We hire out lighting for night work on building sites, in tunnels and beside railway tracks. I want a radio-controlled, battery-powered floodlighting vehicle on four wheels, with a light mast, to replace towed diesel towers where fumes and noise aren't allowed. Plan on 20 a year. It carries 1,000 W of light and runs all of it for 12 hours on a charge. Some of the light should come from at least 3.8 m up, aimed 80° to either side and dipped 20°. The rest should light the ground beside the machine. It recharges within 8 hours from a 230 V, 16 A socket, and the battery must come out on site without stripping the machine.

It drives at 3.5 km/h or better, climbs a 1 in 8 ramp of packed stone, clears 250 mm of rubble and turns round in a 6 m wide tunnel. Drivers will hit 100 mm kerbs, and nothing may bend. At work it has to stand level on ground that falls 3° sideways, with the light up in 20 m/s gusts, in rain and dust. One person sets it up from the ground. If the radio link drops it must stop and hold itself, and people beside it need stop buttons. Packed for the trailer it stays within 3.3 m long, 2.5 m wide and 3.1 m high, and under 1.5 tonnes.

We have a general fabrication and machine shop: welding, sheet and plate work, turning, milling and painting. Outside firms do casting, moulding, galvanising, electronics, hydraulics and gears for us. Use whatever suits.

## Design

## What the site asks of it

I design for 1,350 kg, or 13.2 kN. A 1 in 8 ramp plus 5% rolling resistance needs 13.2 kN × 0.175 = 2.31 kN. On 760 mm tyres with two driven wheels, that is 440 N m each.

At a 100 mm kerb, a free wheel of 380 mm radius needs a push of 0.92 times its load. I allow 5.9 kN on one castor, 45% of the machine's weight.

A 20 m/s gust gives 250 Pa. With a shape factor of 1.5 and 0.2 m² of lamp head, the head takes 75 N.

## Choosing how it moves, stands and lifts

| Question | Chosen | Rejected | Why it loses |
|---|---|---|---|
| Steering | Two driven wheels, two castors | Four driven wheels, skidding round | Scrub: 0.7 × 13.2 kN × 2.19 m / 2 = 10.1 kN m, or about 1,970 N m per side on a 1.95 m track |
| | | Steered axle | At 35° of lock it sweeps a circle of nearly 10 m |
| Raising the light | One telescopic stage, 1,500 mm | Hinged mast | Lifting about 280 N on a 1.5 m arm starts at 420 N m; the winch drum needs 6.3 N m |
| Levelling | Two hydraulic legs on sliding beams | Single-stage legs | About 500 mm of stroke needs a barrel some 165 mm longer, which takes more room to swing |

## Getting 440 N m over the rubble

Each wheel has a 2 kW motor of 6.4 N m at 3,000 rpm. Through a 60:1 gearbox alone it gives 384 N m before losses, which is too little. A 12:20 chain brings the ratio to 100:1, for 570 N m rated after losses and 30 rpm, or 4.3 km/h.

The chain wheel can't grow much. With 20 teeth the chain runs 5 mm above the belly sheet; with 24 it would cut through it. The belly is 280 mm above the ground.

The half shaft is 50 mm, in two flange bearings. With 5.9 kN on a wheel 207 mm outside the outer bearing, it bends with about 100 MPa. The peak of 1,100 N m adds 45 MPa of shear there, and makes about 61 MPa in the 45 mm sprocket seat, with more at its keyway. A 16 N m brake on each motor holds 1,600 N m at the wheel.

## Castors and the kerb

The swivel bearings are about 194 mm apart, and the axle is 488 mm below the lower one. The kerb's push and the wheel's load at 252 mm of trail together put (0.92 × 5.9 × 488 + 5.9 × 252) / 194 = 21 kN on the upper bearing. It therefore sits on a tower of 8 mm plate with two webs, welded between two cross members. The lower bearing takes the push as well, 27 kN in all, against a static rating of 23.2 kN. The axle's outer bearing takes 21 kN against 17.8 kN. Both need larger units.

The body steps up behind the castors to let their tyres swing round.

## Legs that reach the ground and level

A leg swung down hangs 510 mm above the ground. Two stages of 330 mm leave 150 mm for levelling. With the feet 2,556 mm apart, that is 3.4°.

Each 90 × 50 × 6.5 beam slides out 350 mm on acetal pads. At the second stage's rated 8.1 kN, the 468 mm overhang bends it with about 110 MPa. The beam's inner support presses on a cross member, so a sheet bulkhead below serves as that member's web.

## Mast and lamps

A 50 mm square tube slides in a 65 mm one and keeps 346 mm of overlap when raised. The gust's 75 N, 2.07 m above the outer tube, bends it with about 20 MPa. A hand winch lifts it in eleven turns at about 35 N (estimate). A sprung latch pin then carries the mast, so the rope needn't.

Six 80 W lamps ride on the mast, and four 130 W bars light the sides: 480 + 520 = 1,000 W. The head turns 90° each way, dips 25° and lies back 90° for travel.

## Energy

Eight 3.2 V, 700 Ah cells hold 17.9 kWh. The lamps take 12 kWh, which leaves 5.9 kWh for driving and losses. A 100 A charger needs about 7 hours. The battery rolls out sideways on two roller tracks, and a floating plug connects it as it goes home.

## Pieces for twenty machines a year

Twenty a year pays for no moulds or dies, so the shapes come from stock tube, sheet, bar and block.

| Family | Material | Process | What it asks of the shape |
|---|---|---|---|
| Frame | S355 tube, mostly 50 × 50 × 3 | Saw, weld, paint | Square cuts or 22.5° mitres |
| Outrigger beams and sockets | S460 tube | Saw, drill, weld, paint | Square cuts, holes in the flat faces |
| Bulkheads, brackets, towers | S235, mostly 2 to 12 mm | Laser, some folded, weld | Flat outlines, simple bends |
| Body panels, roof | DC01, 2 mm | Laser, fold, powder coat | Blanks within 1,250 × 2,500 mm |
| Half shafts | S355 | Turn, mill, grind | Straight steps |
| Castor spindles and axles | 42CrMo4 | Turn | Shoulders that take the load |
| Mast and lamp frame | S355 and S235, galvanised | Saw, laser, weld | Vents in closed tubes |
| Slides and pulley | Acetal | Mill, turn, laser | Slides fitted to the measured tubes |
| Head's turning bearing | Aluminium 6061-T6 | Mill | Holes square to flat faces |

Wheels, bearings, gearmotors, chains, cylinders, foot pads, winch, lamps, cells and switchgear are bought. The wheel maker bores blank discs to our hub.

## Cables and hoses that move

A spring reel pays out the head's cable up through the mast. The cable dips round a roller first, so rain drips off before the reel. Hoses run inside the outrigger beams, with loops for their slide and swing. Most cables that leave the end box share a tray along the deck.

A safety relay takes the radio's stop and three buttons: one on each side of the end box, in series, and one at the mast end. It cuts motor torque and drops both brakes; the lamps stay on.

## Building and servicing it

Weld and paint the frame, then fit drives, castors and electrics. Clamp on the mast, fit the side panels, and slide in the outriggers while the top is open. The roof and end box follow, then the battery, covers, foot pads and wheels. A removable cover at the mast end opens on the chains and brake releases. Two hatches reach the battery, and the charger with the hydraulic pack.

## Against the brief

| Target | Verdict |
|---|---|
| 1,000 W for 12 h | Met on capacity: 17.9 kWh for 12 kWh |
| Light from 3.8 m | Met: lowest mast lamps at 4.22 m with the head dipped; the side bars' spread on the ground is to be measured |
| Aim 80° each way, dip 20° | Met: 90° and 25° |
| Charge in 8 h | About 7 h; the final taper is to be tested |
| Battery out on site | Met, through a hatch; needs a trolley |
| 3.5 km/h | Met: 4.3 km/h |
| 1 in 8 ramp | Torque met, 570 against 440 N m; grip to be tested |
| 250 mm clearance | Met: 280 mm |
| Turn in 6 m | Met: 5.4 m, counting the castors' swing |
| 100 mm kerb | Missed: the castors' lower swivel and outer axle bearings are overloaded and must be larger; the spindle's 40 mm stub and its welds are to be worked out, then the whole tested |
| Level on 3° | Met across: 3.4° |
| 20 m/s gusts | Met for mast stress: about 20 MPa against 355; tipping isn't shown, and has to be worked out from the centre of gravity; the head's motors aren't in the model yet, and must hold 30 N m of wind at the tilt joint |
| Rain and dust | To be tested |
| Stop on lost link, stop buttons | Provided: a button on the end box's right side alone would leave the left side without one, so it has one on each side, and the mast end has a third; to be tested |
| Set-up from the ground | Missed: the crank's grip rises to 2.41 m, the mast's latch is at 2.09 m and the tilt clamp at 2.73 m, so it needs a step. The winch and the latch's release must come down to chest height, and self-locking motors worked from the handset must turn and tilt the head, at the cost of weight aloft and more slip rings in the reel. Still to be worked out are the way of the rope and the release down through the roof, and the motors' size, mounts and wiring |
| 3.3 × 2.5 × 3.1 m | Met: 2.95 × 2.22 × 2.78 m, castors trailing and head laid back; upright it is 3.29 m high |
| Under 1.5 t | 1,200 kg estimated; a tally of the pieces comes nearer 1,350 kg, so weigh the first |
| 20 a year | Suits these processes |

Trade-offs, of which the first stays open:

- The castor tyres reach about 660 mm from swivels only 600 mm off the centre line. If both swing inward they wedge. The controller is to open each change of direction with a short turn, and anyone towing must do the same, but that doesn't remove the hazard. The tyres' reach must come below 600 mm, or the swivels must move out beyond it.
- A foot that slips sideways stresses beam and socket with an estimated 340 MPa, which is too close for S355. Both are of S460, which leaves a margin of 1.35 for such a mishap but is dearer in small lots.
- The legs level across, not lengthwise. Half the machine's weight on a 125 mm foot is 0.54 MPa, too much for soft ground. Two nylon pads, 300 mm across and 20 mm thick, bring that down to 0.09 MPa, and a recess keeps the foot from sliding off. One is screwed to each side above the drive wheel, and must be set under the foot by hand.
- The lowest lamps hang below the head's side guards.

The model that follows still lacks the low winch, latch release and head motors I ask for here. I won't release it until all three are in and the castors are put right.

design.py (build123d, millimetres) builds the pieces and their assembly, and ends with product, the parts list, where each made piece names the folder of its shop programs. Its other words: bodies: what moves as one, the first standing still; joins: how the copies of a body hold; joints: a tree, each at 0 in the pose drawn; stops: copies that meet at the end of a range; couples: gears, screws, belts and cables; rolls: how it runs on the floor; cables: drawn only; order: each copy with the way it comes from, and how far; show: about six seconds of the product at work; along: threaded on before the wire is fixed; yearly: how many are made in a year; spec: the ratings, loads, sizes and flows of such a product; turn: leaves its place by turning; drives: what moves each axis. Part 1 of 6:

FILE: design.py
"""Radio-controlled battery floodlighting vehicle: two driven wheels, two castors, a hand-cranked mast and two hydraulic jacks.

The castor end is at y = 0 and the mast end leads, so -x is the left side. Wherever pieces come in pairs, the left one is first.
In the names of the chassis's pieces, front is the castor end and rear the mast end.
"""

from functools import cache
from math import atan2, cos, degrees, pi, radians, sin, sqrt, tan

from build123d import *


X, Y, Z = Vector(1, 0, 0), Vector(0, 1, 0), Vector(0, 0, 1)
SIDES = (-1, 1)
LOW = (Align.CENTER, Align.CENTER, Align.MIN)

# ---------------------------------------------------------------- sizes

# Chassis, of square hollow section
HALF, LENGTH, SHOULDER = 750, 2350, 150
KEEL, TUB, DECK, WAIST, TOP = 280, 340, 890, 1530, 1790
STEP, KEEL_START = 840, 1830  # the step leaves a swivelling castor's tyre 39 of room
BAY = 1890  # front of the drive bay
TUBE, TUBE_WALL, TUBE_R = 50, 3, 5
PLATE, SHEET, SKIN = 8, 3, 2
MID = TUBE / 2
INNER, RAIL_X, REAR = HALF - TUBE, HALF - MID, LENGTH - TUBE
MITRE = 22.5
MITRE_BACK = MID * tan(radians(MITRE))
AXLE_PLATE_TOP, BELLY_END = 500, REAR + 23
BEARER, BEARER_WALL, BEARER_X = 40, 4, 300  # roof bearers
STOOL, STOOL_X = 80, (240, RAIL_X)  # packing under the outrigger sockets
DUCT_HALF, DUCT_HEIGHT, DUCT_START, DUCT_END = 160, 40, 10, BAY + 70  # cable tray
DRAIN_D, DRAIN_X, DRAIN_IN = 12, 400, 20  # the belly and every pan of the deck drain

# Panels
PANEL_FOOT, PANEL_STEP, ROOF_EDGE, ROOF_LAP = 385, 850, 1565, 20
ROOF_SEAM = SHOULDER + 20  # top and sides come from 1250 x 2500 sheets, butt-welded and ground flush
PANEL_SCREW_Y, PANEL_HOLE = (175, 470, 835), 8  # the frame's holes are drilled after welding, from the panels' templates
# Flush clinch studs hold each side panel to tabs on the waist rail, the posts, the deck rail and the sill; wide holes take up the frame's errors
PANEL_TAB, PANEL_TAB_HOLE, PANEL_STUD, PANEL_WASHER = (32, 40), 13, 20, (20, 1.6)
WAIST_TAB_Y, DECK_TAB_Y, SILL_TAB_Y, POST_TAB_Z = range(200, 2001, 450), (1250, 1650, 2050), (1150, 1500, 1850), 1250
SKIRT_ROOM = 4  # the roof's skirts stand clear of the panels
# The roof's ribs hook over six shoulder screws by flared, slanting slots, and two shimmed screws at the open mast end lock them
ROOF_RIB, ROOF_RIB_END, ROOF_PIN_Y, ROOF_HOOK, ROOF_SCREW_Y, ROOF_SHIM = (6, 40), 150, (250, 900, 1550), 25, 2150, 4
PIN_SHOULDER, HOOK_WIDTH, HOOK_NECK, HOOK_FLARE = 16, 9, 8, 25
MAST_COLLAR, MAST_COLLAR_GRIP = 25, 0.3  # two halves of a soft collar shut the roof's notch
END_SPLIT, HEADER_SCREW_X, RAIL_SCREW_X, RAIL_SCREW_OFF = DECK + MID, (-540, -200, 200, 540), (560, 380), 13  # end panel above (20 kg), drive cover below (13 kg)
KEYHOLE_D, KEYHOLE_OFF = 13, 14  # each loose panel hangs on two slackened screws
HANDLE_SPAN, HANDLE_HEIGHT, HANDLE_D, HANDLE_X, HANDLE_Z, HATCH_HANDLE = 120, 36, 12, 400, (700, 1100), 260
HATCH_HALF, HATCH_TOP, HATCH_LAP, HATCH_SCREW_Z = 320, 850, 38, (440, 620, 800)  # battery hatch on the right side
HATCH_SEAL, HATCH_PACKER = (8, 3), 26  # a packer lets the screws squeeze the foam from 3 to 2; both are open at the foot
SERVICE_Y, SERVICE_FOOT = 480, 1000  # a like hatch before the power pack and the charger
BEACON_Y, BEACON_R, BEACON_BASE, BEACON_TOP, ANTENNA_Y = 415, 63, 52, 168, 67
BEACON_FLUTES, BEACON_FLUTE_Z = 24, (112, 146)
BEACON_SCREWS, BEACON_PLATE, LEAD_HOLE = 25, 90, 12.5  # a plate under the roof takes the beacon's screws

# End box and its doors
BOX_HALF, BOX_DEPTH, BOX_TOP_DEPTH = 600, 300, 100
BOX_FOOT, BOX_KNEE, BOX_TOP = 935, 1130, 1740
FLANGE_HALF, FLANGE_TOP = 702, 1622
BOX_SCREWS = ((681, 954), (624, 1667))
OPENING_HALF, OPENING_FOOT, OPENING_HEIGHT, OPENING_R, DOOR_GAP = 568, 18, 600, 18, 3
HINGE_X, HINGE_DEPTH, HINGE_SPREAD, HINGE_T, HINGE_BORE, HINGE_BOSS, HINGE_NECK, DOOR_SWING = 582, 12, 200, 10, 8.2, 16, (31, 41), 100  # gooseneck hinges
HINGE_WASHER, HINGE_SPRING = 2, 6  # disc springs, 7.5 high when free, press friction washers with 970 N: 7 N m holds a door in the wind
RIB, RIB_WALL, RIB_LENGTH, STILE_X = 20, 1.5, 430, 48
LAND_LAP, LAND_T, LAND_GAP, MULLION, SEAL = 13, 3, 5, 32, (8, 7)  # a land runs round each door, which squeezes its seal from 7 to 5
DOOR_LATCH_Y, DOOR_LATCH_SCREW, DOOR_LOCK_Y, DOOR_LOCK_D = 30, 19, -240, 19  # a key under the box frees both slam latches
BOLT_WIDTH, BOLT_DEPTH, BOLT_TIP, BOLT_STROKE = 16, (15, 25), 43, 10

# Wheels: 10.0/75-15.3 traction tyres on rims with blank discs, which the wheel maker bores for this hub and six M16 bolts
TYRE_R, TYRE_HALF, LUGS, LUG_HEIGHT = 380, 130, 18, 17
RIM_R, RIM_HALF, DISC_T = 198, 100, 8
HUB_D, HUB_T, HUB_CIRCLE, HUB_BOLTS = 250, 12, 205, 6
PILOT_D, PILOT_LENGTH, BOSS_D, BOSS_LENGTH, HUB_SEAT, HUB_BORE = 70, 16, 66, 37, 46, 46.1
AXLE_Y, DRIVE_HUB_X, CASTOR_HUB_X = 2075, 975, 731
SHAFT_D, AXLE_D, AXLE_BODY, AXLE_RECESS, SHAFT_PLAY = 50, 40, 56, (20, 8), 0.04
AXLE_FILLET = 1.5  # at the stub axle's shoulder, as large as the corner of a UC208's bore allows

# Two-bolt flange bearings: bore, length, bolt centres, width, foot, housing height, overall height, bolt hole, collar
UCFL210 = dict(bore=50, length=197, centres=157, width=116, foot=15, height=40, overall=54.6, hole=19, collar=63)
UCFL208 = dict(bore=40, length=175, centres=144, width=100, foot=14, height=36, overall=51.2, hole=16, collar=53)

# Drive: 2 kW motor, 60:1 planetary gearbox, ISO 606 16B-1 chain
DRIVE_PLATE_X = 215  # leaves room to draw a gearmotor from its plate and take it out at the drive cover
CHAIN_X = DRIVE_PLATE_X - 34
PITCH, ROLLER_D, TOOTH_WIDTH, LINK_HEIGHT, LINKS = 25.4, 15.88, 16, 21, 38
SPROCKET_TEETH, PINION_TEETH, GEARBOX_RATIO = 20, 12, 60
SEAT_D, SEAT_LENGTH, SEAT_END, KEY = 45, 90, DRIVE_PLATE_X - 94, (14, 9, 80)  # DIN 6885 A
KEY_DEPTH, KEY_AT = 5.5, 45
PINION_D, PINION_LENGTH, PINION_END = 40, 60, DRIVE_PLATE_X - 64
GEARBOX, GEARBOX_LENGTH, GEARBOX_PILOT, GEARBOX_CIRCLE, TENSION = 142, 165, 130, 165, 10
GEARBOX_FLANGE = 25
MOTOR_LENGTH, MOTOR_CIRCLE, BRAKE_LENGTH, BRAKE_CIRCLE, ENCODER_LENGTH = 150, 165, 55, 112, 28
GUARD_HALF, GUARD_DEPTH, GUARD_FLANGE, GUARD_HEIGHT, GUARD_Z, GUARD_SCREW_Z = 102, 115, 30, 450, 520, 140

# Castors
SWIVEL_X, SWIVEL_Y = 600, 135
LEG_WIDTH, LEG_DEPTH, LEG_WALL, LEG_R, LEG_ANGLE, LEG_TAIL = 100, 60, 5, 7.5, 31, 95
LEG_X, HEAD_X, HEAD_TOP = 383, 644, 812
GUSSET_KNEE, GUSSET_FOOT = (70, 375), 368
SPINDLE_STUB, SPINDLE_COLLAR, SPINDLE_PROUD = 40, 58, 6
TOWER_HALF, TOWER_LENGTH, TOWER_TOP, TOWER_BEND = SWIVEL_Y - TUBE, 200, 1040, 10  # carries the upper bearing between two cross members
TOWER_WEB_X = 38  # two webs beside the spindle take a kerb's 19 kN, and leave the nuts free

# Outriggers and jacks
JACK_X, JACK_Y, JACK_Z = 928, 885, 1045
SOCKET_HEIGHT, SOCKET_DEPTH, SOCKET_WALL, SOCKET_R, SOCKET_IN, SOCKET_OUT = 110, 70, 6, 9, 65, 825  # 4 of room round the beam for its wear pads and the tubes' tolerance
BEAM_HEIGHT, BEAM_DEPTH, BEAM_WALL, BEAM_R, BEAM_LENGTH, BEAM_OUT = 90, 50, 6.5, 9.5, 800, 874
BEAM_TRAVEL, BEAM_LOCK_X, BEAM_SWITCH_X, BEAM_SWITCH_IN = 350, 785, 100, 8
BEAM_LUG, BEAM_LUG_X, STOP_SCREW, STOP_DOG, STOP_SCREW_GAP = (40, 30, 3), 270, 25, (7, 5), 0.5  # a lug on the beam runs between two dog-point screws
# Six long pads at each of two stations carry a slipping foot's 2.3 kN m; they are faced to suit the socket, whose seam lies between the side pads.
# A collar rings the socket at the outer station, with the beam in and with it out
WEAR_PAD, WEAR_SHEET, WEAR_PAD_X, WEAR_PAD_Z, PAD_SCREW_PITCH, PAD_SINK = (150, 28, 3.7), 4, (155, 385), 21.5, 100, 10.4
COLLAR_T, COLLAR_BAND, COLLAR_PLAY = 10, 20, 1
COLLAR_X = (400, INNER - COLLAR_T)
END_PLATE_T, PIVOT_D, PIVOT_STUB, PIVOT_COLLAR, EYE = 12, 45, 40, 57, 72
# A disc spring under the cap, 3.45 high when free, presses two friction washers on the eye with 2.6 kN: 40 N m holds the jack, which weighs 31 N m, at any angle
SWING_WASHER, PRESSURE_RING, SWING_SPRING, SPRING_SEAT, RING_PIN, RING_PIN_R, RING_PIN_IN = 2, 3, (28.5, 56, 2), 28, (4, 12), 18.5, 9
JOURNAL_END, SPRING_FOOT = EYE / 2 + SWING_WASHER - 0.5, EYE / 2 + SWING_WASHER + PRESSURE_RING
PIVOT_END = SPRING_FOOT + SWING_SPRING[2]
# The swing is locked by a 20 mm pin at radius 70. A foot that slips under 4.5 kN asks 2.3 kN m: 33 kN, 105 MPa of shear, 110 MPa on the hole
LOCK_R, LOCK_PIN_D, LOCK_THREAD, LOCK_SHANK, LOCK_STROKE, LOCK_FLANGE_T, LOCK_RIM = 70, 20, 30, 17, 16, 15, 21
LOCK_HOLE = 21  # takes up the errors of the welded pivot and its stops
HOSE_D, HOSE_X, HOSE_HOLE = 8, 846, 25  # two hoses run through the beam and loop to the jack's valve
BARREL_D, BARREL_LENGTH, ROD_D, FOOT_D, FOOT_AT = 60, 470, 32, 125, 535
CAP_D, CAP_HEIGHT, CAP_FLAT, CAP_RIM, CAP_SINK, CAP_THREAD, CAP_RECESS = 64, 18, 26, 8, 18, 16, (PIVOT_COLLAR + 1, 6)
FITTING_OUT, PORT_OUT, PORT_THREAD, ELBOW_Z, VALVE_Z, VALVE_ENDS, FITTING_LENGTH = 58, 44, 10, (52, 415), 160, (120, 212), 30
TAP_OUT, SUPPLY_X, SUPPLY_Z, FOOT_SCREW_Z = 122, 18, (167, 193), 506
SWING, SWING_STOP_R, SWING_LUG, SWING_PIN, SWING_PIN_HOLE = 180, 39, 16, (12, 17), 12.2  # a lug on the jack's eye meets two pins
FLAG, FLAG_AT, JACK_SWITCH_OUT, SWITCH_GROMMET = (14, 4), (50, -26), (25, 14), (8, 12)  # a boss on the eye's flange faces a switch only while the jack is stowed
# Two stages: 510 to reach the ground, and 150 more to level 3.4 degrees. At full stroke a slipping foot bends the barrel and the stage
# with 215 MPa and the rod with 270, and the guide rings take 15 kN on 110 of overlap
STAGE_D, STROKE, JACK_BORES, BORE_FOOT, PISTON_FLOOR = 48, 330, (50, 36), 30, 10
BOSS, BOSS_T, SOCKET_BOSS_T, PLUNGER_REACH, PLUNGER_STROKE, PLUNGER_CLEAR = 30, 15, 10, 27, 12, 13  # M16 x 1.5 index plungers
# On soft ground each foot stands in the recess of a pad, which cuts its pressure from 0.54 to 0.09 MPa. The pads travel on the deck rails, above the drive wheels
GROUND_PAD, PAD_RECESS, GROUND_PAD_Y, PAD_KNOB = (300, 20), (132, 5), 1850, (32, 14, 30)

# Mast
MAST, MAST_WALL, MAST_TOP = 65, 2.5, 2486
SLIDER_TOP = 2545
SLIDER_FOOT, LIFT, PAD_T = 640, 1500, 15
OUTER_Y, SLIDER_SHIFT = REAR - PAD_T - MAST / 2, 1  # the slider runs a little off centre, which makes room for the pulley's rim
MAST_Y = OUTER_Y - SLIDER_SHIFT
CLAMP_T, CLAMP_HEIGHT, CLAMP_BOLT_X, CLAMP_HALF, PAD_HEIGHT = 5, 30, 60, 80, 48
SHOE_HEIGHT, SHOE_SCREW, BUSH_HEIGHT, BUSH_LIP, SLIDE_PLAY = 40, (10, 15), 32, 3, 0.4
SHOE_PLAY, SEAM_GROOVE = 0.6, 1.5  # shoe, bush and housing are milled to the measured bores of the galvanised tubes, and grooved for their seams
MAST_FOOT, FOOT_PLATE, FOOT_WINDOW = SLIDER_FOOT - SHOE_HEIGHT, 75, (40, 59)  # the shoe lands on two ledges, and the cable runs free between them
# A spring reel pays out the head's cable. It stands clear of the mast's drip, and the cable dips round its guide roller before it climbs
REEL_D, REEL_WIDTH, REEL_OFF, REEL_BASE, REEL_SCREWS, REEL_ROLLER, REEL_DIP = 200, 90, 190, (144, 130), (60, 52), 40, 15
SHELF_WIDTH, SHELF_WINDOW, SHELF_NOTCH = 150, (90, 110), (53, 54)
LATCH_X, LATCH_Z, LATCH_PITCH = 13, SLIDER_FOOT + LIFT - SHOE_HEIGHT - 8, 125  # at full height the pin goes under the shoe
STOP_BOSS, STOP_SCREW_X = (50, 22, 10), 14  # two screws stop the rising shoe
ROPE_D, ROPE_Y = 3, MAST_Y + MID + 4
PULLEY_D, PULLEY_WIDTH, PULLEY_Z, PULLEY_PIN_D, DRUM_D, DRUM_WIDTH = 100, 14, 2280, 16, 45, 16  # at the rope's centre
PULLEY_RIM = PULLEY_D / 2 + ROPE_D  # the groove is 1.5 ropes deep
KEEPER_GAP, KEEPER_PIN, KEEPER_ANGLES, HOOD_REACH = 1, (6, 75), (40, -5), 30  # a hood over the tube's slot and two pins keep a slack rope in the groove
PULLEY_Y = ROPE_Y + PULLEY_D / 2
CHEEK_T, CHEEK_FOOT, CHEEK_KNEE, CHEEK_TOP = 4, 2148, 2233, 2340
CRANK_Y, CRANK_Z, CRANK_ARM, CRANK_D, CRANK_BEND = 2335, 2190, 220, 14, 21
CRANK_START, CRANK_X, CRANK_END, GRIP_LENGTH = 76, 164, 204, 104

# Head
HOUSING_FLANGE, HOUSING_DEPTH, SPIGOT_D, SPIGOT_BORE = 8, 70, 25, 13  # turning joint
STOP_R, STOP_PIN, STOP_PIN_OUT, HOUSING_SCREW = 18.5, (8, 20), 6, (13, -18)
TURN_CLAMP_Z, SPIGOT_GROOVE_D, SPIGOT_GROOVE, SPIGOT_TOP = 2515, 21, 11, 44
KNUCKLE_FOOT, KNUCKLE_HEIGHT, KNUCKLE_WIDTH = SLIDER_TOP + HOUSING_FLANGE, 50, 52
TILT_Z, QUADRANT_R, QUADRANT_T, SLOT_R, TILT, TURN = 2659, 100, 6, 74, 90, 180
DIP = 25  # the slot runs on past upright, to light the ground from 10 m out
HEAD_LOOP = 160  # the cable's loop before the tilt joint keeps slack round the post's foot when the head lies back
HEAD_HEIGHT, LAMP_PITCH, LAMP_RAIL = 3283, 203, 400
SIDE_GUARD_DEPTH, SIDE_GUARD_CORNER = 90, 42
LAMP, LAMP_DEPTH, LAMP_X, LAMP_DROP, LAMP_AHEAD, LAMP_BOLT_GAP = 100, 62, 105, 56, 42, 25
BAR_LENGTH, BAR_WIDTH, BAR_DEPTH, BAR_STANDOFF, BAR_FEET, BAR_CAP, BAR_Z = 355, 80, 68, 16, 222, 8, (986, 1364)

# Battery: eight 700 Ah cells in a sliding tray
CELL, CELLS, POST_X, POST_HEIGHT = (627, 67, 306), 8, 230, 10
BATTERY_Y, BATTERY_RAIL = 1350, 255
TRACK, TRACK_START, TRACK_WALL, TRACK_SCREW_X = (990, 40, 26), -300, 2.5, (145, 495, 845)
TRACK_ROLLER, TRACK_PITCH, TRACK_FIRST, TRACK_ROLLERS, TRACK_HEIGHT = (26, 30), 70, 40, 14, 32
PACKING, PACKING_SIZE = 6, (500, 200)  # foam, 9 thick when free, clamps the cells from all four sides
TRAY_HEIGHT, TRAY_END_T, TRAY_EAR, HAND_HOLE = 250, 6, (80, 365), (110, 34)  # each end has an ear for a hand or a hook
TRAY_HALF, TRAY_END = CELLS * CELL[1] / 2 + PACKING + SHEET, CELL[0] / 2 + PACKING + TRAY_END_T
TAB, TAB_Y, TAB_DROP, TAB_HOLE, TAB_WASHER, LOCK_BAR_T = (40, 74), 180, 15, 14, 4, 12  # two tabs are the tray's only stop, and are bolted to the lock bar
TRAY_OUT, TRAY_STOP_Y, TRAY_LUG, STOP_PAD_T = 500, 100, (40, 30, 18), 12  # a lug meets a screw in the sill, which comes out once the trolley stands ready
GUIDE_PIN, GUIDE_TIP, GUIDE_STUB, GUIDE_PIN_Y, GUIDE_PIN_Z = (20, 160), (10, 20), (12, 5), (-110, 80), 70  # two cones line the plug's carrier up before the contacts meet
# The carrier floats by 4 each way on four rubber mounts, and the housings stay 4 apart, so that the weldments' errors strain nothing
PLUG_GAP, PLUG_FLOAT, PLUG_MOUNT, MOUNT_THREAD, MOUNTS_AT = 4, 4, (25, 20), 6, ((45, -12), (56, 140))
BOOT_WALL, BOOT_HEIGHT, BOOT_GRIP = 2, 24, 0.6
STRAP_X, STRAP_WIDTH, STRAP_PAD_T, LINK_T = 100, 40, 6, 4
TRAY_Z = TUB + TUBE + TRACK_HEIGHT
CELL_TOP = TRAY_Z + SHEET + CELL[2]

# Switchgear: width, height, depth and the terminals (across, off the wall, cable diameter) of each bought unit
ROW_Z, WINDOW_Z, WINDOW, UPPER_WINDOW_Z = 1400, 965, (300, 38), 1690
EAR, EAR_T, EAR_HOLE, TERMINAL = 32, 4, 24, 12
CASES = {
    "Motor controller": (150, 200, 70, {"+": (-50, 48, 14), "-": (-20, 48, 14), "motor": (35, 48, 20), "can in": (-55, 18, 6), "can out": (-28, 18, 6), "enable": (-3, 18, 5), "encoder": (22, 18, 6), "brake": (52, 18, 6)}),
    "Minus bar": (140, 60, 60, {"in": (0, 44, 14), "left": (-52, 44, 14), "right": (52, 44, 14), "pump": (-52, 18, 10), "charger": (-20, 18, 10), "lamps": (20, 18, 8), "converter": (52, 18, 5)}),
    "Fuse block": (140, 110, 60, {"in": (50, 44, 14), "traction": (18, 44, 14), "pump": (-14, 44, 10), "charger": (-44, 44, 10), "lamps": (20, 18, 8), "switched": (-14, 18, 10), "converter": (-50, 18, 5)}),
    "Contactor": (70, 70, 66, {"in": (20, 48, 14), "left": (-20, 48, 14), "right": (20, 20, 14), "pump": (0, 34, 10), "coil": (-20, 20, 5), "mirror": (-5, 12, 4)}),
    "Lamp relay": (90, 90, 56, {"+": (32, 18, 8), "-": (-32, 18, 8), "coil": (0, 18, 5), "head": (0, 42, 8), "left": (-30, 42, 6), "right": (30, 42, 6)}),
    "Converter": (60, 100, 45, {"+": (19, 30, 5), "-": (-19, 30, 5), "out": (0, 16, 5)}),
    "Radio receiver": (110, 70, 40, {"can": (-35, 20, 6), "stop": (0, 20, 5), "aerial": (35, 20, 5)}),
    "Safety relay": (200, 90, 80, {"supply": (-80, 42, 5), "enable": (-48, 42, 5), "right enable": (0, 42, 5), "left enable": (48, 42, 5), "box stop": (-80, 68, 5), "end stop": (-56, 68, 5),
                                   "mirror": (-32, 68, 4), "radio": (80, 68, 6), "left feed": (48, 18, 6), "right feed": (16, 18, 6), "left brake": (-16, 18, 6), "right brake": (-48, 18, 6),
                                   "left release": (-68, 18, 4), "right release": (-86, 18, 4)}),
    "Tilt sensor": (50, 50, 28, {"can": (0, 16, 6)}),
    "Charger": (200, 300, 100, {"+": (-60, 60, 10), "-": (-20, 60, 10), "interlock": (15, 60, 5), "mains": (50, 60, 10)}),
    "Mains breaker": (80, 90, 70, {"in": (-22, 50, 10), "out": (22, 50, 10), "chassis": (22, 15, 4), "box": (-22, 15, 4)}),
    "Main fuse": (80, 90, 45, {"cell": (-24.5, 25, 14), "plug": (24.5, 25, 14)}),
    "Battery manager": (100, 120, 60, {"plug": (-24.5, 25, 14), "cell": (24.5, 25, 14), "near": (0, 50, 5), "far": (-36, 50, 5), "can": (-38, 10, 5)}),
    "Battery socket": (80, 90, 50, {"+": (-24, 25, 14), "-": (24, 25, 14), "can": (0, 10, 5)}),
    "Battery plug": (80, 90, 50, {"+": (24, 25, 14), "-": (-24, 25, 14), "can": (0, 25, 6)}),
}
ROW_X = {"Minus bar": -310, "Control box": -130, "Converter": 10, "Lamp relay": 100, "Contactor": 195, "Fuse block": 310, "Motor controller": 470}
CONTROL_BOX, CONTROL_WALL, BOARD, BOARD_R, BOARD_T, BOARD_HOLES, BOARD_LIFT = (200, 130, 50), 3, (160, 90), 3, 1.6, (75, 39), 8
# Terminal blocks of the control board: place along its edge, and the edge (-1 below, 1 above)
BOARD_PORTS = {"drives": (-62, -1), "battery": (-46.5, -1), "switch": (-33, -1), "valves": (-17, -1), "lamps": (10, -1), "contactor": (22, -1), "safety": (42, -1), "supply": (54, -1),
               "radio": (-56, 1), "interlock": (-43, 1), "left jack": (-32, 1), "right jack": (-21, 1), "beams": (-10, 1), "enable": (10, 1), "beacon": (20, 1)}
PACK_X, PACK_Y, PACK_FEET, CHARGER_AT = 590, 540, (92, 28), (300, 400)
BOX_SIDE_Y, ISOLATOR_Z, INLET_Z, BOX_STOP_Z, END_STOP = -150, 1060, 1190, 1320, (-400, 1250)

# Fasteners: across flats, head height, nut height, locking nut height
HEXAGON = {5: (8, 3.5, 4.7, 6.2), 6: (10, 4, 5.2, 7), 8: (13, 5.3, 6.8, 9.2), 10: (16, 6.4, 8.4, 11.4), 12: (18, 7.5, 10.8, 14.4), 14: (21, 8.8, 12.8, 17), 16: (24, 10, 14.8, 19.6)}
CAP_HEAD = {3: 5.5, 4: 7, 5: 8.5, 6: 10, 8: 13, 10: 16, 12: 18, 14: 21}
BUTTON_HEAD = {4: 7.6, 5: 9.5, 6: 10.5, 8: 14}
COUNTERSUNK_HEAD = 2.24  # in diameters
COARSE = {3: 0.5, 4: 0.7, 5: 0.8, 6: 1, 8: 1.25, 10: 1.5, 12: 1.75, 16: 2}
RIVET_NUT = {5: (7, 11.5), 6: (9, 13)}  # hole, and length as set
CLEAR = {3: 3.4, 4: 4.5, 5: 5.5, 6: 6.6, 8: 9, 10: 11, 12: 13.5, 14: 15.5, 16: 17.5}


# ---------------------------------------------------------------- sizes that follow from those

def pitch_radius(teeth):
    return PITCH / 2 / sin(pi / teeth)


def chain_run():
    """The rollers of one half of the chain, from the foot of the sprocket to the top of the pinion, and the centre distance."""
    big, small = pitch_radius(SPROCKET_TEETH), pitch_radius(PINION_TEETH)
    on_big, on_small = SPROCKET_TEETH // 4 + 1, PINION_TEETH // 4
    free = LINKS // 2 - on_big - on_small
    lower = [(big * sin(2 * pi * k / SPROCKET_TEETH), -big * cos(2 * pi * k / SPROCKET_TEETH)) for k in range(on_big)]
    rise = sqrt(((free + 1) * PITCH) ** 2 - (big - small) ** 2)
    between = [(big + (small - big) * k / (free + 1), rise * k / (free + 1)) for k in range(1, free + 1)]
    upper = [(small * cos(2 * pi * k / PINION_TEETH), rise + small * sin(2 * pi * k / PINION_TEETH)) for k in range(on_small + 1)]
    return lower + between + upper, rise


ROLLERS, CENTRES = chain_run()
MOTOR_Z = TYRE_R + CENTRES
LEG_SIN, LEG_COS = sin(radians(LEG_ANGLE)), cos(radians(LEG_ANGLE))
HEAD_FRONT, HEAD_FOOT = SWIVEL_Y - LEG_DEPTH / 2, HEAD_TOP - LEG_WIDTH
LEG_START = HEAD_TOP - LEG_R / 2 - LEG_DEPTH / 2 / LEG_SIN
LEG_TO_AXLE = (LEG_START - TYRE_R) / LEG_COS
CASTOR_Y = HEAD_FRONT - LEG_TO_AXLE * LEG_SIN
LEG_LIP = (LEG_DEPTH / 2 - (LEG_START - HEAD_FOOT) * LEG_SIN) / LEG_COS  # so far the leg reaches under the head
SPINDLE_FLOAT = 2  # the spindle stands proud of the upper bearing, so its end bolt clamps no balls
SPINDLE_SHOULDER, SPINDLE_TOP = DECK - UCFL210["overall"], TOWER_TOP + UCFL210["overall"] + SPINDLE_FLOAT
STUB_AXLE_START = LEG_X - UCFL208["overall"]
SHAFT_INSET = 8  # a fillet of 8 in this recess and one behind the boss carry the peak torque with 27 MPa
HALF_SHAFT_LENGTH = DRIVE_HUB_X + PILOT_LENGTH - SHAFT_INSET - SEAT_END - 1
STUB_AXLE_LENGTH = CASTOR_HUB_X + PILOT_LENGTH - SHAFT_INSET - STUB_AXLE_START
PIVOT_START = BEAM_OUT + 5  # a recess for the weld
LAMP_RAIL_Y, LAMP_RAIL_Z = MAST_Y + TUBE, [HEAD_HEIGHT - MID - k * LAMP_PITCH for k in (2, 1, 0)]
SLOPE = Vector(0, BOX_DEPTH - BOX_TOP_DEPTH, BOX_TOP - BOX_KNEE).normalized()
FACE = -SHEET  # y of the bulkhead's front, on which the end box and the switchgear sit


# ---------------------------------------------------------------- places

def at(x, y, z, up=Z, along=None):
    """A place whose own z is 'up' and whose own x is 'along'."""
    return Location(Plane((x, y, z), x_dir=(X if abs(up.normalized().X) < 0.5 else Y) if along is None else along, z_dir=up))


def behind(places, grip):
    """The places of the nuts for bolts that pass through 'grip'."""
    return [p * Pos(0, 0, -grip) * Rot(180, 0, 0) for p in places]


def lifted(places, by):
    return [p * Pos(0, 0, by) for p in places]


def circle_of(places, d, count, z=0, start=0):
    return [p * Rot(0, 0, start + 360 * k / count) * Pos(d / 2, 0, z) for p in places for k in range(count)]


def ears(name):
    """The screw holes of a switchgear unit, in its own frame."""
    width, height = CONTROL_BOX[:2] if name == "Control box" else CASES[name][:2]
    return [Pos(x, y, EAR_T) for x in ((-width / 2 + 12, width / 2 - 12) if width >= 140 else (0,)) for y in (-EAR_HOLE, height + EAR_HOLE)]


def across(y, z, half=INNER):
    return at(-half, y, z, X, Y)


def lengthwise(s, y, z):
    return at(s * RAIL_X, y, z, Y, s * X)


def upright(s, y, z):
    return at(s * RAIL_X, y, z, Z, s * X)


P = {}

# Chassis
P["Belly"] = [at(0, 0, 0)]
P["Axle plate"] = [at(x, 0, 0, X, Y) for x in (-HALF, HALF - PLATE)]
P["Belly member"] = [across(BAY + MID, TUB - MID, HALF - PLATE)]
P["Cross member"] = [across(STEP + MID, TUB + MID), *[across(y, DECK + MID) for y in (MID, 2 * SWIVEL_Y - MID, STEP + MID, BAY + MID)]]
P["Rear rail"] = [across(REAR + MID, z + MID) for z in (TUB, DECK)]
P["Battery rail"] = [across(BATTERY_Y + s * BATTERY_RAIL, TUB + MID) for s in SIDES]
P["Sill"] = [lengthwise(s, STEP + TUBE, TUB + MID) for s in SIDES]
P["Deck rail"] = [lengthwise(s, TUBE, DECK + MID) for s in SIDES]
P["Waist rail"] = [lengthwise(s, TUBE, WAIST + MID) for s in SIDES]
P["Front post"] = [upright(s, MID, DECK) for s in SIDES]
P["Rear post"] = [upright(s, REAR + MID, TUB) for s in SIDES]
P["Step post"] = [upright(s, STEP + MID, TUB) for s in SIDES]
P["Bay post"] = [upright(s, BAY + MID, TUB + TUBE) for s in SIDES]
P["Hatch post"] = [upright(1, BATTERY_Y + s * HATCH_HALF, TUB + TUBE) for s in SIDES]
P["Waist post"] = [upright(s, JACK_Y, JACK_Z + SOCKET_HEIGHT / 2) for s in SIDES]
P["Shoulder"] = [at(s * (HALF - SHOULDER - MITRE_BACK), y, TOP - MID, s * X - Z, s * X + Z) for y in (MID, REAR + MID) for s in SIDES]
P["Front header"], P["Rear header"] = ([at(SHOULDER - HALF + MITRE_BACK, y, TOP - MID, X, Z)] for y in (MID, REAR + MID))
P["Roof bearer"] = [at(s * BEARER_X - BEARER / 2, TUBE, TOP, Y, X) for s in SIDES]
P["Stool"] = [at(s * x, STEP, DECK + TUBE + MID, Y, X) for s in SIDES for x in STOOL_X]
P["Drive plate"] = [at(x, 0, 0, X, Y) for x in (-DRIVE_PLATE_X - PLATE, DRIVE_PLATE_X)]
P["Tension block"] = [at(s * (DRIVE_PLATE_X + PLATE + BOSS / 2), AXLE_Y, MOTOR_Z - GEARBOX / 2 - 2 * BOSS_T) for s in SIDES]
P["Chain screen"] = [at(s * (DRIVE_PLATE_X - (GUARD_DEPTH + SKIN) / 2), AXLE_Y - GUARD_HALF, GUARD_Z, -Y, X) for s in SIDES]
P["Swivel plate"] = [at(0, SWIVEL_Y, DECK)]
P["Swivel tower"] = [at(s * SWIVEL_X, SWIVEL_Y, DECK + PLATE) for s in SIDES]
P["Tower web"] = [p * at(k * TOWER_WEB_X - PLATE / 2, 0, 0, X, Y) for p in P["Swivel tower"] for k in SIDES]
P["Deck"] = [at(0, 0, DECK + TUBE_R)]
P["Step bulkhead"] = [at(0, STEP, 0, -Y, X)]
P["Front bulkhead"] = [at(0, 0, 0, -Y, X)]
P["Cable tray"] = [at(0, DUCT_START, DECK + TUBE)]
P["Socket"] = [at(s * SOCKET_IN, JACK_Y, JACK_Z, s * X, Y) for s in SIDES]
P["Socket collar"] = [p * Pos(COLLAR_PLAY / 2, 0, x - SOCKET_IN) for p in P["Socket"] for x in COLLAR_X]
P["Mast pad"] = [at(0, REAR, z, -Y, X) for z in (DECK + MID, TOP - MID)]
P["Reel shelf"] = [at(0, MAST_Y, TUB)]
P["Tray guide"] = [at(0, BATTERY_Y + y, 0, -Y, X) for y in (-BATTERY_RAIL - MID, BATTERY_RAIL + MID + TRAY_END_T)]
P["Lock bar"] = [at(TRAY_END - LOCK_BAR_T, BATTERY_Y, TRAY_Z, X, Y)]
P["Stop pad"] = [at(RAIL_X, BATTERY_Y + TRAY_STOP_Y, TUB + TUBE)]
PLUG_X = -TRAY_END - CASES["Battery socket"][2] - PLUG_GAP - CASES["Battery plug"][2]
SOCKET_PLATE_X = PLUG_X - TRAY_END_T - PLUG_MOUNT[1]
P["Socket plate"] = [at(SOCKET_PLATE_X - TRAY_END_T, BATTERY_Y, TUB + TUBE, X, Y)]

# Panels
P["Left panel"], P["Right panel"] = [at(-HALF - SKIN, 0, 0, X, Y)], [at(HALF, 0, 0, X, Y)]
DECK_SCREWS, STEP_SCREWS, POST_SCREWS = (
    {s: [at(s * (HALF + SKIN), y, z, s * X) for y, z in spots] for s in SIDES}
    for spots in ([(y, DECK + MID) for y in PANEL_SCREW_Y], [(STEP + MID, PANEL_FOOT + 30)], [(REAR + MID, PANEL_FOOT + 60), (REAR + MID, DECK - 150)]))
PANEL_SCREWS = {s: DECK_SCREWS[s] + STEP_SCREWS[s] + POST_SCREWS[s] for s in SIDES}
P["Panel screw"] = PANEL_SCREWS[-1] + PANEL_SCREWS[1]
P["Ground pad"] = [at(s * (HALF + SKIN), GROUND_PAD_Y, DECK + MID, s * X) for s in SIDES]
P["Pad knob"] = lifted(P["Ground pad"], GROUND_PAD[1] - PAD_RECESS[1])
TAB_OFF, PANEL_TABS = PANEL_TAB[0] / 2, {}
for n, s in enumerate(SIDES, 1):  # by the member that they stand on; the battery's hatch takes the place of two on the right sill
    PANEL_TABS |= {f"{member}-{n}": [at(s * HALF, y, z, -s * X, toward) for y, z in spots] for member, toward, spots in (
        ("Waist rail", Z, [(y, WAIST - TAB_OFF) for y in WAIST_TAB_Y]),
        ("Front post", -Y, [(TUBE + TAB_OFF, POST_TAB_Z)]),
        ("Waist post", -Y, [(JACK_Y + MID + TAB_OFF, POST_TAB_Z)]),
        ("Deck rail", -Z, [(y, DECK + TUBE + TAB_OFF) for y in DECK_TAB_Y]),
        ("Sill", -Z, [(y, TUB + TUBE + TAB_OFF) for y in SILL_TAB_Y if s < 0 or y > BATTERY_Y + HATCH_HALF]))}
P["Panel tab"] = sum(PANEL_TABS.values(), [])
P["Panel stud"], P["Panel nut"] = lifted(P["Panel tab"], -SKIN), lifted(P["Panel tab"], PLATE)
P["End panel"] = P["Drive cover"] = [at(0, LENGTH + SKIN, 0, -Y, X)]
RAIL_SCREWS = [[at(s * x, LENGTH + SKIN, z + k * RAIL_SCREW_OFF, Y) for k, x in zip(SIDES, RAIL_SCREW_X) for s in SIDES] for z in (TUB + MID, END_SPLIT)]
HEADER_SCREWS = [at(x, LENGTH + SKIN, TOP - MID, Y) for x in HEADER_SCREW_X]
P["Cover screw"], P["End panel screw"] = RAIL_SCREWS[0] + RAIL_SCREWS[1][:2], RAIL_SCREWS[1][2:] + HEADER_SCREWS
P["Hatch"] = [at(HALF + 2 * SKIN, y, z, X, Y) for y, z in ((BATTERY_Y, PANEL_FOOT), (SERVICE_Y, SERVICE_FOOT))]
P["Hatch packer"], P["Hatch seal"] = lifted(P["Hatch"], -SKIN), lifted(P["Hatch"], -HATCH_SEAL[1])
HATCHWAY = (2 * (HATCH_HALF - MID + 3), HATCH_TOP - PANEL_FOOT)
HATCH = (HATCHWAY[0] + 2 * HATCH_LAP, HATCHWAY[1] + HATCH_LAP)
HATCH_SIDE_SCREWS = [Pos(s * HATCH_HALF, z - PANEL_FOOT, SKIN) for s in SIDES for z in HATCH_SCREW_Z]
HATCH_TOP_SCREWS = [Pos(s * round(HATCH_HALF / 3), HATCH[1] - HATCH_PACKER / 2, SKIN) for s in SIDES]
P["Hatch screw"] = [p * q for p in P["Hatch"] for q in HATCH_SIDE_SCREWS + HATCH_TOP_SCREWS]
P["Handle"] = [at(s * HANDLE_X, LENGTH + SKIN, z, Y) for z in HANDLE_Z for s in SIDES] + [p * Pos(0, HATCH_HANDLE, SKIN) for p in P["Hatch"]]
HANDLE_FEET = [Pos(s * HANDLE_SPAN / 2, 0, 0) for s in SIDES]
P["Handle screw"] = behind([p * q for p in P["Handle"] for q in HANDLE_FEET], SKIN)
P["Roof"] = [at(0, 0, TOP)]
P["Roof side"] = [at(0, LENGTH / 2, TOP, Z, s * X) for s in SIDES]
P["Roof rib"] = [p * Pos(-ROOF_RIB[0] / 2 - ROOF_SHIM, ROOF_RIB[1] / 2, ROOF_RIB_END - TUBE) for p in P["Roof bearer"]]
P["Roof pin"] = [at(p.position.X - PIN_SHOULDER, y, TOP - BEARER / 2, -X) for p in P["Roof bearer"] for y in ROOF_PIN_Y]
P["Roof screw"] = [at(p.position.X + BEARER_WALL, ROOF_SCREW_Y, TOP - BEARER / 2, X) for p in P["Roof bearer"]]
P["Roof shim"] = behind(P["Roof screw"], BEARER_WALL)
P["Mast collar"] = [at(0, OUTER_Y, TOP + 1.5 * SKIN, s * Z, s * X) for s in SIDES]
UNHOOK = Vector(0, -sin(radians(ROOF_HOOK)), cos(radians(ROOF_HOOK)))
P["Beacon base"] = P["Beacon lens"] = P["Beacon lamp"] = [at(0, BEACON_Y, TOP + SKIN)]
P["Beacon plate"] = [at(0, BEACON_Y, TOP, -Z)]
P["Beacon screw"] = [P["Beacon plate"][0] * Pos(s * BEACON_SCREWS, 0, SHEET) for s in SIDES]
P["Antenna"] = [at(0, ANTENNA_Y, TOP + SKIN)]
P["Antenna nut"] = behind(P["Antenna"], SKIN)
P["Light bar"] = P["Light bar lens"] = [at(s * (HALF + SKIN), REAR + MID, z, Z, s * X) for s in SIDES for z in BAR_Z]
P["Light bar foot"] = [p * at(0, 0, k * BAR_FEET / 2, X, Y) for p in P["Light bar"] for k in SIDES]
P["Light bar nut"] = behind(P["Light bar foot"], SKIN + TUBE)

# End box: DOORWAY lies on the outside of the slope, in the middle of the opening
DOORWAY = at(0, FACE - BOX_DEPTH, BOX_KNEE, X.cross(SLOPE), X) * Pos(0, OPENING_FOOT + OPENING_HEIGHT / 2, 0)
DOOR_FRAMES = [DOORWAY * Rot(0, 0, 180), DOORWAY]
P["Box wrapper"] = P["Left box side"] = P["Right box side"] = [at(0, FACE, 0)]
P["Box screw"] = [at(s * x, FACE - SKIN, z, -Y) for s in SIDES for x, z in BOX_SCREWS]
P["Door"] = lifted(DOOR_FRAMES, -SKIN)
P["Door rib"] = [d * Pos(0, 0, -SKIN - RIB / 2) * p for d in DOOR_FRAMES for p in (*[at(STILE_X + RIB / 2, k * HINGE_SPREAD, 0, X, Y) for k in SIDES], at(STILE_X, -RIB_LENGTH / 2, 0, Y, X))]
KEEPER_X = STILE_X - RIB / 2 - SHEET
P["Door keeper"] = [d * at(KEEPER_X, DOOR_LATCH_Y, -SKIN, X, Y) for d in DOOR_FRAMES]
P["Hinge arm"] = [d * at(HINGE_X, k * HINGE_SPREAD + HINGE_T / 2, -HINGE_DEPTH, -Y, X) for d in DOOR_FRAMES for k in SIDES]
HINGE_SHOULDER, SHOULDER_THREAD = HINGE_T + 2 * HINGE_WASHER + HINGE_SPRING, 11
HINGE_FACES = [p * (Pos(0, 0, HINGE_T) if n % 2 else Rot(180, 0, 0)) for n, p in enumerate(P["Hinge arm"])]
P["Hinge lug"] = [p * Pos(0, 0, (HINGE_T + HINGE_WASHER) * (-1) ** n) for n, p in enumerate(P["Hinge arm"])]
P["Hinge washer"] = lifted(HINGE_FACES, -HINGE_T - HINGE_WASHER) + HINGE_FACES
P["Hinge spring"], P["Hinge screw"] = lifted(HINGE_FACES, HINGE_WASHER), lifted(HINGE_FACES, HINGE_WASHER + HINGE_SPRING)
LAND_FACE, LAND_BACK = -SKIN - LAND_GAP, -SKIN - LAND_GAP - LAND_T
LAND = (2 * (OPENING_HALF + LAND_GAP), OPENING_HEIGHT + 2 * LAND_GAP)
DOOR_WINDOW = (OPENING_HALF - LAND_LAP - MULLION / 2, OPENING_HEIGHT - 2 * LAND_LAP)
DOOR_WINDOW_X = (MULLION + DOOR_WINDOW[0]) / 2
P["Door land"] = lifted([DOORWAY], LAND_BACK)
P["Land packer"] = [d * at(-LAND[0] / 2, (LAND[1] - LAND_GAP) / 2, LAND_FACE + LAND_GAP / 2, X, Y) for d in DOOR_FRAMES]
P["Side packer"] = [d * at((LAND[0] - LAND_GAP) / 2, -OPENING_HEIGHT / 2, LAND_FACE + LAND_GAP / 2, Y, X) for d in DOOR_FRAMES]
P["Door seal"] = [d * Pos(DOOR_WINDOW_X, 0, LAND_FACE - (SEAL[1] - LAND_GAP) / 2) for d in DOOR_FRAMES]
P["Door latch"] = P["Latch bolt"] = [d * Pos(0, DOOR_LATCH_Y, LAND_BACK) for d in DOOR_FRAMES]
P["Latch screw"] = behind([p * Pos(0, k * DOOR_LATCH_SCREW, 0) for p in P["Door latch"] for k in SIDES], EAR_T)
P["Door lock"] = [at(0, DOOR_LOCK_Y, BOX_FOOT, -Z)]
P["Door lock nut"] = behind(P["Door lock"], SKIN)

# Switchgear
for name in ("Minus bar", "Control box", "Converter", "Lamp relay", "Contactor", "Fuse block"):
    P[name] = [at(ROW_X[name], FACE, ROW_Z, -Y, X)]
P["Motor controller"] = [at(s * ROW_X["Motor controller"], FACE, ROW_Z, -Y, X) for s in SIDES]
P["Radio receiver"], P["Tilt sensor"] = [at(-300, FACE, 1620, -Y, X)], [at(330, FACE, 1640, -Y, X)]
P["Mains breaker"], P["Safety relay"] = ([at(s * 480, FACE, 1110, -Y, -X)] for s in (1, -1))
ON_BULKHEAD = ("Mains breaker", "Safety relay", "Motor controller", "Minus bar", "Control box", "Converter", "Lamp relay", "Contactor", "Fuse block", "Radio receiver", "Tilt sensor")
P["Switchgear screw"] = [p * ear for name in ON_BULKHEAD for p in P[name] for ear in ears(name)]
CONTROL_MIDDLE = P["Control box"][0] * Pos(0, CONTROL_BOX[1] / 2, 0)
BOARD_SCREWS = [Pos(i * BOARD_HOLES[0], j * BOARD_HOLES[1], 0) for i in (-1, 0, 1) for j in SIDES]
LID_SCREWS = [Pos(i * (CONTROL_BOX[0] / 2 - 7), j * (CONTROL_BOX[1] / 2 - 7), 0) for i in SIDES for j in SIDES]
P["Control board"] = lifted([CONTROL_MIDDLE], BOARD_LIFT)
P["Board screw"] = lifted([CONTROL_MIDDLE * p for p in BOARD_SCREWS], BOARD_LIFT + BOARD_T)
P["Control box lid"] = lifted([CONTROL_MIDDLE], CONTROL_BOX[2])
P["Lid screw"] = lifted([CONTROL_MIDDLE * p for p in LID_SCREWS], CONTROL_BOX[2] + CONTROL_WALL)
P["Edge trim"], P["Grommet"] = [at(0, FACE, WINDOW_Z, -Y, X)], [at(-60, FACE, UPPER_WINDOW_Z, -Y, X)]
P["Charger"] = [at(*CHARGER_AT, DECK + TUBE_R + SHEET)]
P["Power pack"] = [at(PACK_X, PACK_Y, DECK + TUBE_R + SHEET)]
PACK_SCREWS = [Pos(i * PACK_FEET[0], j * PACK_FEET[1], EAR_T) for i in SIDES for j in SIDES]
P["Deck screw"] = [P["Charger"][0] * ear for ear in ears("Charger")] + [P["Power pack"][0] * p for p in PACK_SCREWS]
P["Isolator"], P["Charge inlet"] = ([at(BOX_HALF, BOX_SIDE_Y, z, X, Y)] for z in (ISOLATOR_Z, INLET_Z))
SIDE_SCREWS = [Pos(0, k * 38, EAR_T) for k in SIDES]
P["Isolator screw"] = [p * q for p in P["Isolator"] + P["Charge inlet"] for q in SIDE_SCREWS]
P["Isolator nut"] = behind(P["Isolator screw"], EAR_T + SKIN)
# The earth studs are self-clinching: their ribbed heads sink flush into the sheet. The paint is masked under the lugs
P["Earth stud"] = [at(400, 0, 1160, -Y, X), at(BOX_HALF, -60, 1200, -X, -Z)]
P["Earth lug"] = [p * Pos(0, 0, sheet) for p, sheet in zip(P["Earth stud"], (SHEET, SKIN))]
P["Earth nut"] = lifted(P["Earth lug"], 1)
P["Stop button"] = [at(BOX_HALF, BOX_SIDE_Y, BOX_STOP_Z, X, Y), at(END_STOP[0], LENGTH + SKIN, END_STOP[1], Y, X), at(-BOX_HALF, BOX_SIDE_Y, BOX_STOP_Z, -X, Y)]
P["Stop contact block"] = behind(P["Stop button"], SKIN)

# Battery
P["Roller track"] = [at(TRACK_START, BATTERY_Y + s * BATTERY_RAIL, TUB + TUBE) for s in SIDES]
P["Track screw"] = [p * Pos(x, 0, TRACK_WALL) for p in P["Roller track"] for x in TRACK_SCREW_X]
P["Battery tray"] = [at(0, BATTERY_Y, TRAY_Z)]
P["Tray end"] = [at(x, BATTERY_Y, TRAY_Z + SHEET, X, Y) for x in (TRAY_END - TRAY_END_T,)]
P["Tray plug end"] = [at(-TRAY_END, BATTERY_Y, TRAY_Z + SHEET, X, Y)]
P["Tray tab"] = [at(TRAY_END, BATTERY_Y + s * TAB_Y, TRAY_Z - TAB_DROP, X, Y) for s in SIDES]
P["Tray washer"], P["Tray bolt"] = lifted(P["Tray tab"], PLATE), lifted(P["Tray tab"], PLATE + TAB_WASHER)
P["Tray stop screw"] = lifted(P["Stop pad"], STOP_PAD_T)
P["Tray lug"] = [at(RAIL_X - CAP_HEAD[12] / 2 - TRAY_OUT - TRAY_LUG[0], BATTERY_Y + TRAY_STOP_Y, TRAY_Z - TRAY_LUG[2] / 2, X, Y)]
P["Guide pin"] = [at(-TRAY_END, BATTERY_Y + y, TRAY_Z + GUIDE_PIN_Z, -X) for y in GUIDE_PIN_Y]
PACKING_Z = TRAY_Z + 15 + PACKING_SIZE[1] / 2
P["Cell packing"] = [at(s * (TRAY_END - TRAY_END_T), BATTERY_Y, PACKING_Z, -s * X) for s in SIDES] + [at(0, BATTERY_Y + s * (TRAY_HALF - SHEET), PACKING_Z, -s * Y) for s in SIDES]
CELL_Y = [BATTERY_Y + (k - (CELLS - 1) / 2) * CELL[1] for k in range(CELLS)]
P["Cell"] = [at(0, y, TRAY_Z + SHEET) * Rot(0, 0, 180 * k) for k, y in enumerate(CELL_Y)]
P["Cell link"] = [at(POST_X * (-1) ** k, y + CELL[1] / 2, CELL_TOP + POST_HEIGHT) for k, y in enumerate(CELL_Y[:-1])]
P["Cable lug"] = [at(-POST_X, y, CELL_TOP + POST_HEIGHT) for y in (CELL_Y[0], CELL_Y[-1])]
P["Cell bolt"] = [at(s * POST_X, y, CELL_TOP + POST_HEIGHT + LINK_T) for y in CELL_Y for s in SIDES]
P["Link boot"], P["Lug boot"] = lifted(P["Cell link"], -POST_HEIGHT), lifted(P["Cable lug"], -POST_HEIGHT)
P["Cell strap"] = [at(s * STRAP_X, BATTERY_Y, CELL_TOP) for s in SIDES]

P["Strap pad"] = [at(0, BATTERY_Y + k * TRAY_HALF, TRAY_Z + TRAY_HEIGHT - 25, k * Y) for k in SIDES]
P["Strap screw"] = [p * Pos(s * STRAP_X, 0, STRAP_PAD_T + SHEET) for s in SIDES for p in P["Strap pad"]]
# The battery carries the shrouded half of the connector, and its manager keeps that dead until the signal pins have met
PLUG_Z = TRAY_Z + 204
for name, y in (("Main fuse", CELL_Y[0] + 24.5), ("Battery socket", BATTERY_Y), ("Battery manager", CELL_Y[-1] - 24.5)):
    P[name] = [at(-TRAY_END, y, PLUG_Z, -X, Y)]
P["Battery plug"] = [at(PLUG_X, BATTERY_Y, PLUG_Z, X, -Y)]
P["Plug carrier"] = [at(PLUG_X - TRAY_END_T, BATTERY_Y, TRAY_Z + GUIDE_PIN_Z, X, Y)]
P["Plug mount"] = [P["Plug carrier"][0] * Pos(s * y, z, -PLUG_MOUNT[1]) for y, z in MOUNTS_AT for s in SIDES]
P["Mount screw"] = lifted(P["Plug mount"], PLUG_MOUNT[1] + TRAY_END_T)
P["Tray gear screw"] = [P[name][0] * ear for name in ("Main fuse", "Battery socket", "Battery manager") for ear in ears(name)]
P["Socket screw"] = [P["Battery plug"][0] * ear for ear in ears("Battery plug")]

# Wheels, in the order left drive, right drive, left castor, right castor
HUBS = [at(s * x, y, TYRE_R, s * X, Z) for x, y in ((DRIVE_HUB_X, AXLE_Y), (CASTOR_HUB_X, CASTOR_Y)) for s in SIDES]
P["Hub boss"] = P["Rim"] = HUBS
P["Hub flange"] = lifted(HUBS, -HUB_T)
P["Tyre"] = [p * Pos(0, 0, DISC_T / 2) * Rot(180 * (p.position.X < 0), 0, 0) for p in HUBS]
P["Wheel bolt"] = circle_of(HUBS, HUB_CIRCLE, HUB_BOLTS, DISC_T, 30)
P["Wheel nut"] = behind(P["Wheel bolt"], DISC_T + HUB_T)

# Bearings: outer and inner one of each half shaft, lower and upper one of each swivel, inner and outer one of each stub axle
AXLE_BEARINGS = [at(s * x, AXLE_Y, TYRE_R, s * X, Y) for s in SIDES for x in (HALF, DRIVE_PLATE_X + PLATE)]
SWIVEL_BEARINGS = [at(s * SWIVEL_X, SWIVEL_Y, z, up, X) for s in SIDES for z, up in ((DECK, -Z), (TOWER_TOP, Z))]
DOWN_LEG = Vector(0, -LEG_SIN, -LEG_COS)
P["Large bearing housing"] = P["Large bearing insert"] = AXLE_BEARINGS + SWIVEL_BEARINGS
P["Small bearing housing"] = P["Small bearing insert"] = [at(s * x, CASTOR_Y, TYRE_R, k * s * X, DOWN_LEG) for s in SIDES for x, k in ((LEG_X, -1), (LEG_X + LEG_WIDTH, 1))]
SET_SCREW_ANGLES = (30, 150)


def set_screws(places, unit):
    return [p * Pos(0, 0, unit["overall"] - 7) * Rot(0, 0, a) * at((unit["bore"] - SHAFT_PLAY) / 2 + 8, 0, 0, X) for p in places for a in SET_SCREW_ANGLES]


P["Bearing set screw"] = set_screws(P["Large bearing insert"], UCFL210) + set_screws(P["Small bearing insert"], UCFL208)
BEARING_HOLES = circle_of(P["Large bearing housing"], UCFL210["centres"], 2, UCFL210["foot"])
BEARING_GRIP = UCFL210["foot"] + PLATE
P["Bearing bolt"] = [behind([p], BEARING_GRIP)[0] if n in (2, 3, 6, 7) else p for n, p in enumerate(BEARING_HOLES)]
P["Bearing nut"] = behind(P["Bearing bolt"], BEARING_GRIP)
P["Leg bolt"] = circle_of(P["Small bearing housing"][::2], UCFL208["centres"], 2, UCFL208["foot"])
P["Leg sleeve"] = behind(P["Leg bolt"], UCFL208["foot"])
P["Leg nut"] = behind(P["Leg bolt"], LEG_WIDTH + 2 * UCFL208["foot"])

# Drives: each frame's z points outward, and its x up
GEARBOXES = [at(s * (DRIVE_PLATE_X + PLATE), AXLE_Y, MOTOR_Z, s * X, Z) for s in SIDES]
P["Half shaft"] = [at(s * (SEAT_END + 1), AXLE_Y, TYRE_R, s * X, Z) for s in SIDES]
P["Shaft key"] = [p * at(SEAT_D / 2 - KEY_DEPTH, 0, KEY_AT, X, Z) for p in P["Half shaft"]]
P["Sprocket"] = [at(s * SEAT_END, AXLE_Y, TYRE_R, s * X, Z) for s in SIDES]
P["Pinion"] = [at(s * PINION_END, AXLE_Y, MOTOR_Z, s * X, Z) for s in SIDES]
P["Chain"] = [at(s * CHAIN_X, AXLE_Y, TYRE_R, X, Y) for s in SIDES]
P["Gearbox housing"] = P["Gearbox output"] = P["Gearbox input"] = GEARBOXES
P["Motor stator"] = P["Motor rotor"] = lifted(GEARBOXES, GEARBOX_LENGTH)
P["Brake body"] = P["Brake disc"] = lifted(GEARBOXES, GEARBOX_LENGTH + MOTOR_LENGTH)
P["Encoder"] = lifted(P["Brake body"], BRAKE_LENGTH)
P["Gearbox washer"] = behind(circle_of(GEARBOXES, GEARBOX_CIRCLE, 4, 0, 45), PLATE)
P["Gearbox bolt"] = lifted(P["Gearbox washer"], 2)
P["Gearbox nut"] = behind(P["Gearbox washer"], PLATE + GEARBOX_FLANGE)
P["Motor screw"] = circle_of(P["Motor stator"], MOTOR_CIRCLE, 4, 12, 45)
P["Brake screw"] = circle_of(P["Brake body"], BRAKE_CIRCLE, 3, BRAKE_LENGTH - 5, 60)
P["Encoder screw"] = circle_of(P["Encoder"], 70, 2, 3, 90)
P["Tension screw"] = [at(s * (DRIVE_PLATE_X + PLATE + BOSS / 2), AXLE_Y, MOTOR_Z - GEARBOX / 2 - 50, -Z) for s in SIDES]
P["Tension nut"] = [p * Rot(180, 0, 0) for p in P["Tension block"]]
P["Chain guard"] = [at(s * DRIVE_PLATE_X, AXLE_Y, GUARD_Z, -s * Z, -s * X) for s in SIDES]
P["Guard lid"] = [Pos(0, 0, (GUARD_HEIGHT + SKIN) / 2) * p * Pos(0, 0, -SKIN / 2) for p in P["Chain guard"]]
P["Guard screw"] = [p * at(SKIN, GUARD_HALF + 20, k * GUARD_SCREW_Z, X) for p in P["Chain guard"] for k in SIDES]
SHAFT_ENDS = [p * Rot(180, 0, 0) for pair in zip(P["Sprocket"], P["Pinion"]) for p in pair] + [at(s * SWIVEL_X, SWIVEL_Y, SPINDLE_TOP) for s in SIDES]
P["End washer"] = SHAFT_ENDS
P["End bolt"] = lifted(SHAFT_ENDS, PLATE)

# Castors
P["Castor head"] = [at(s * (LEG_X + SHEET), SWIVEL_Y, HEAD_TOP - LEG_WIDTH / 2, s * X, Z) for s in SIDES]
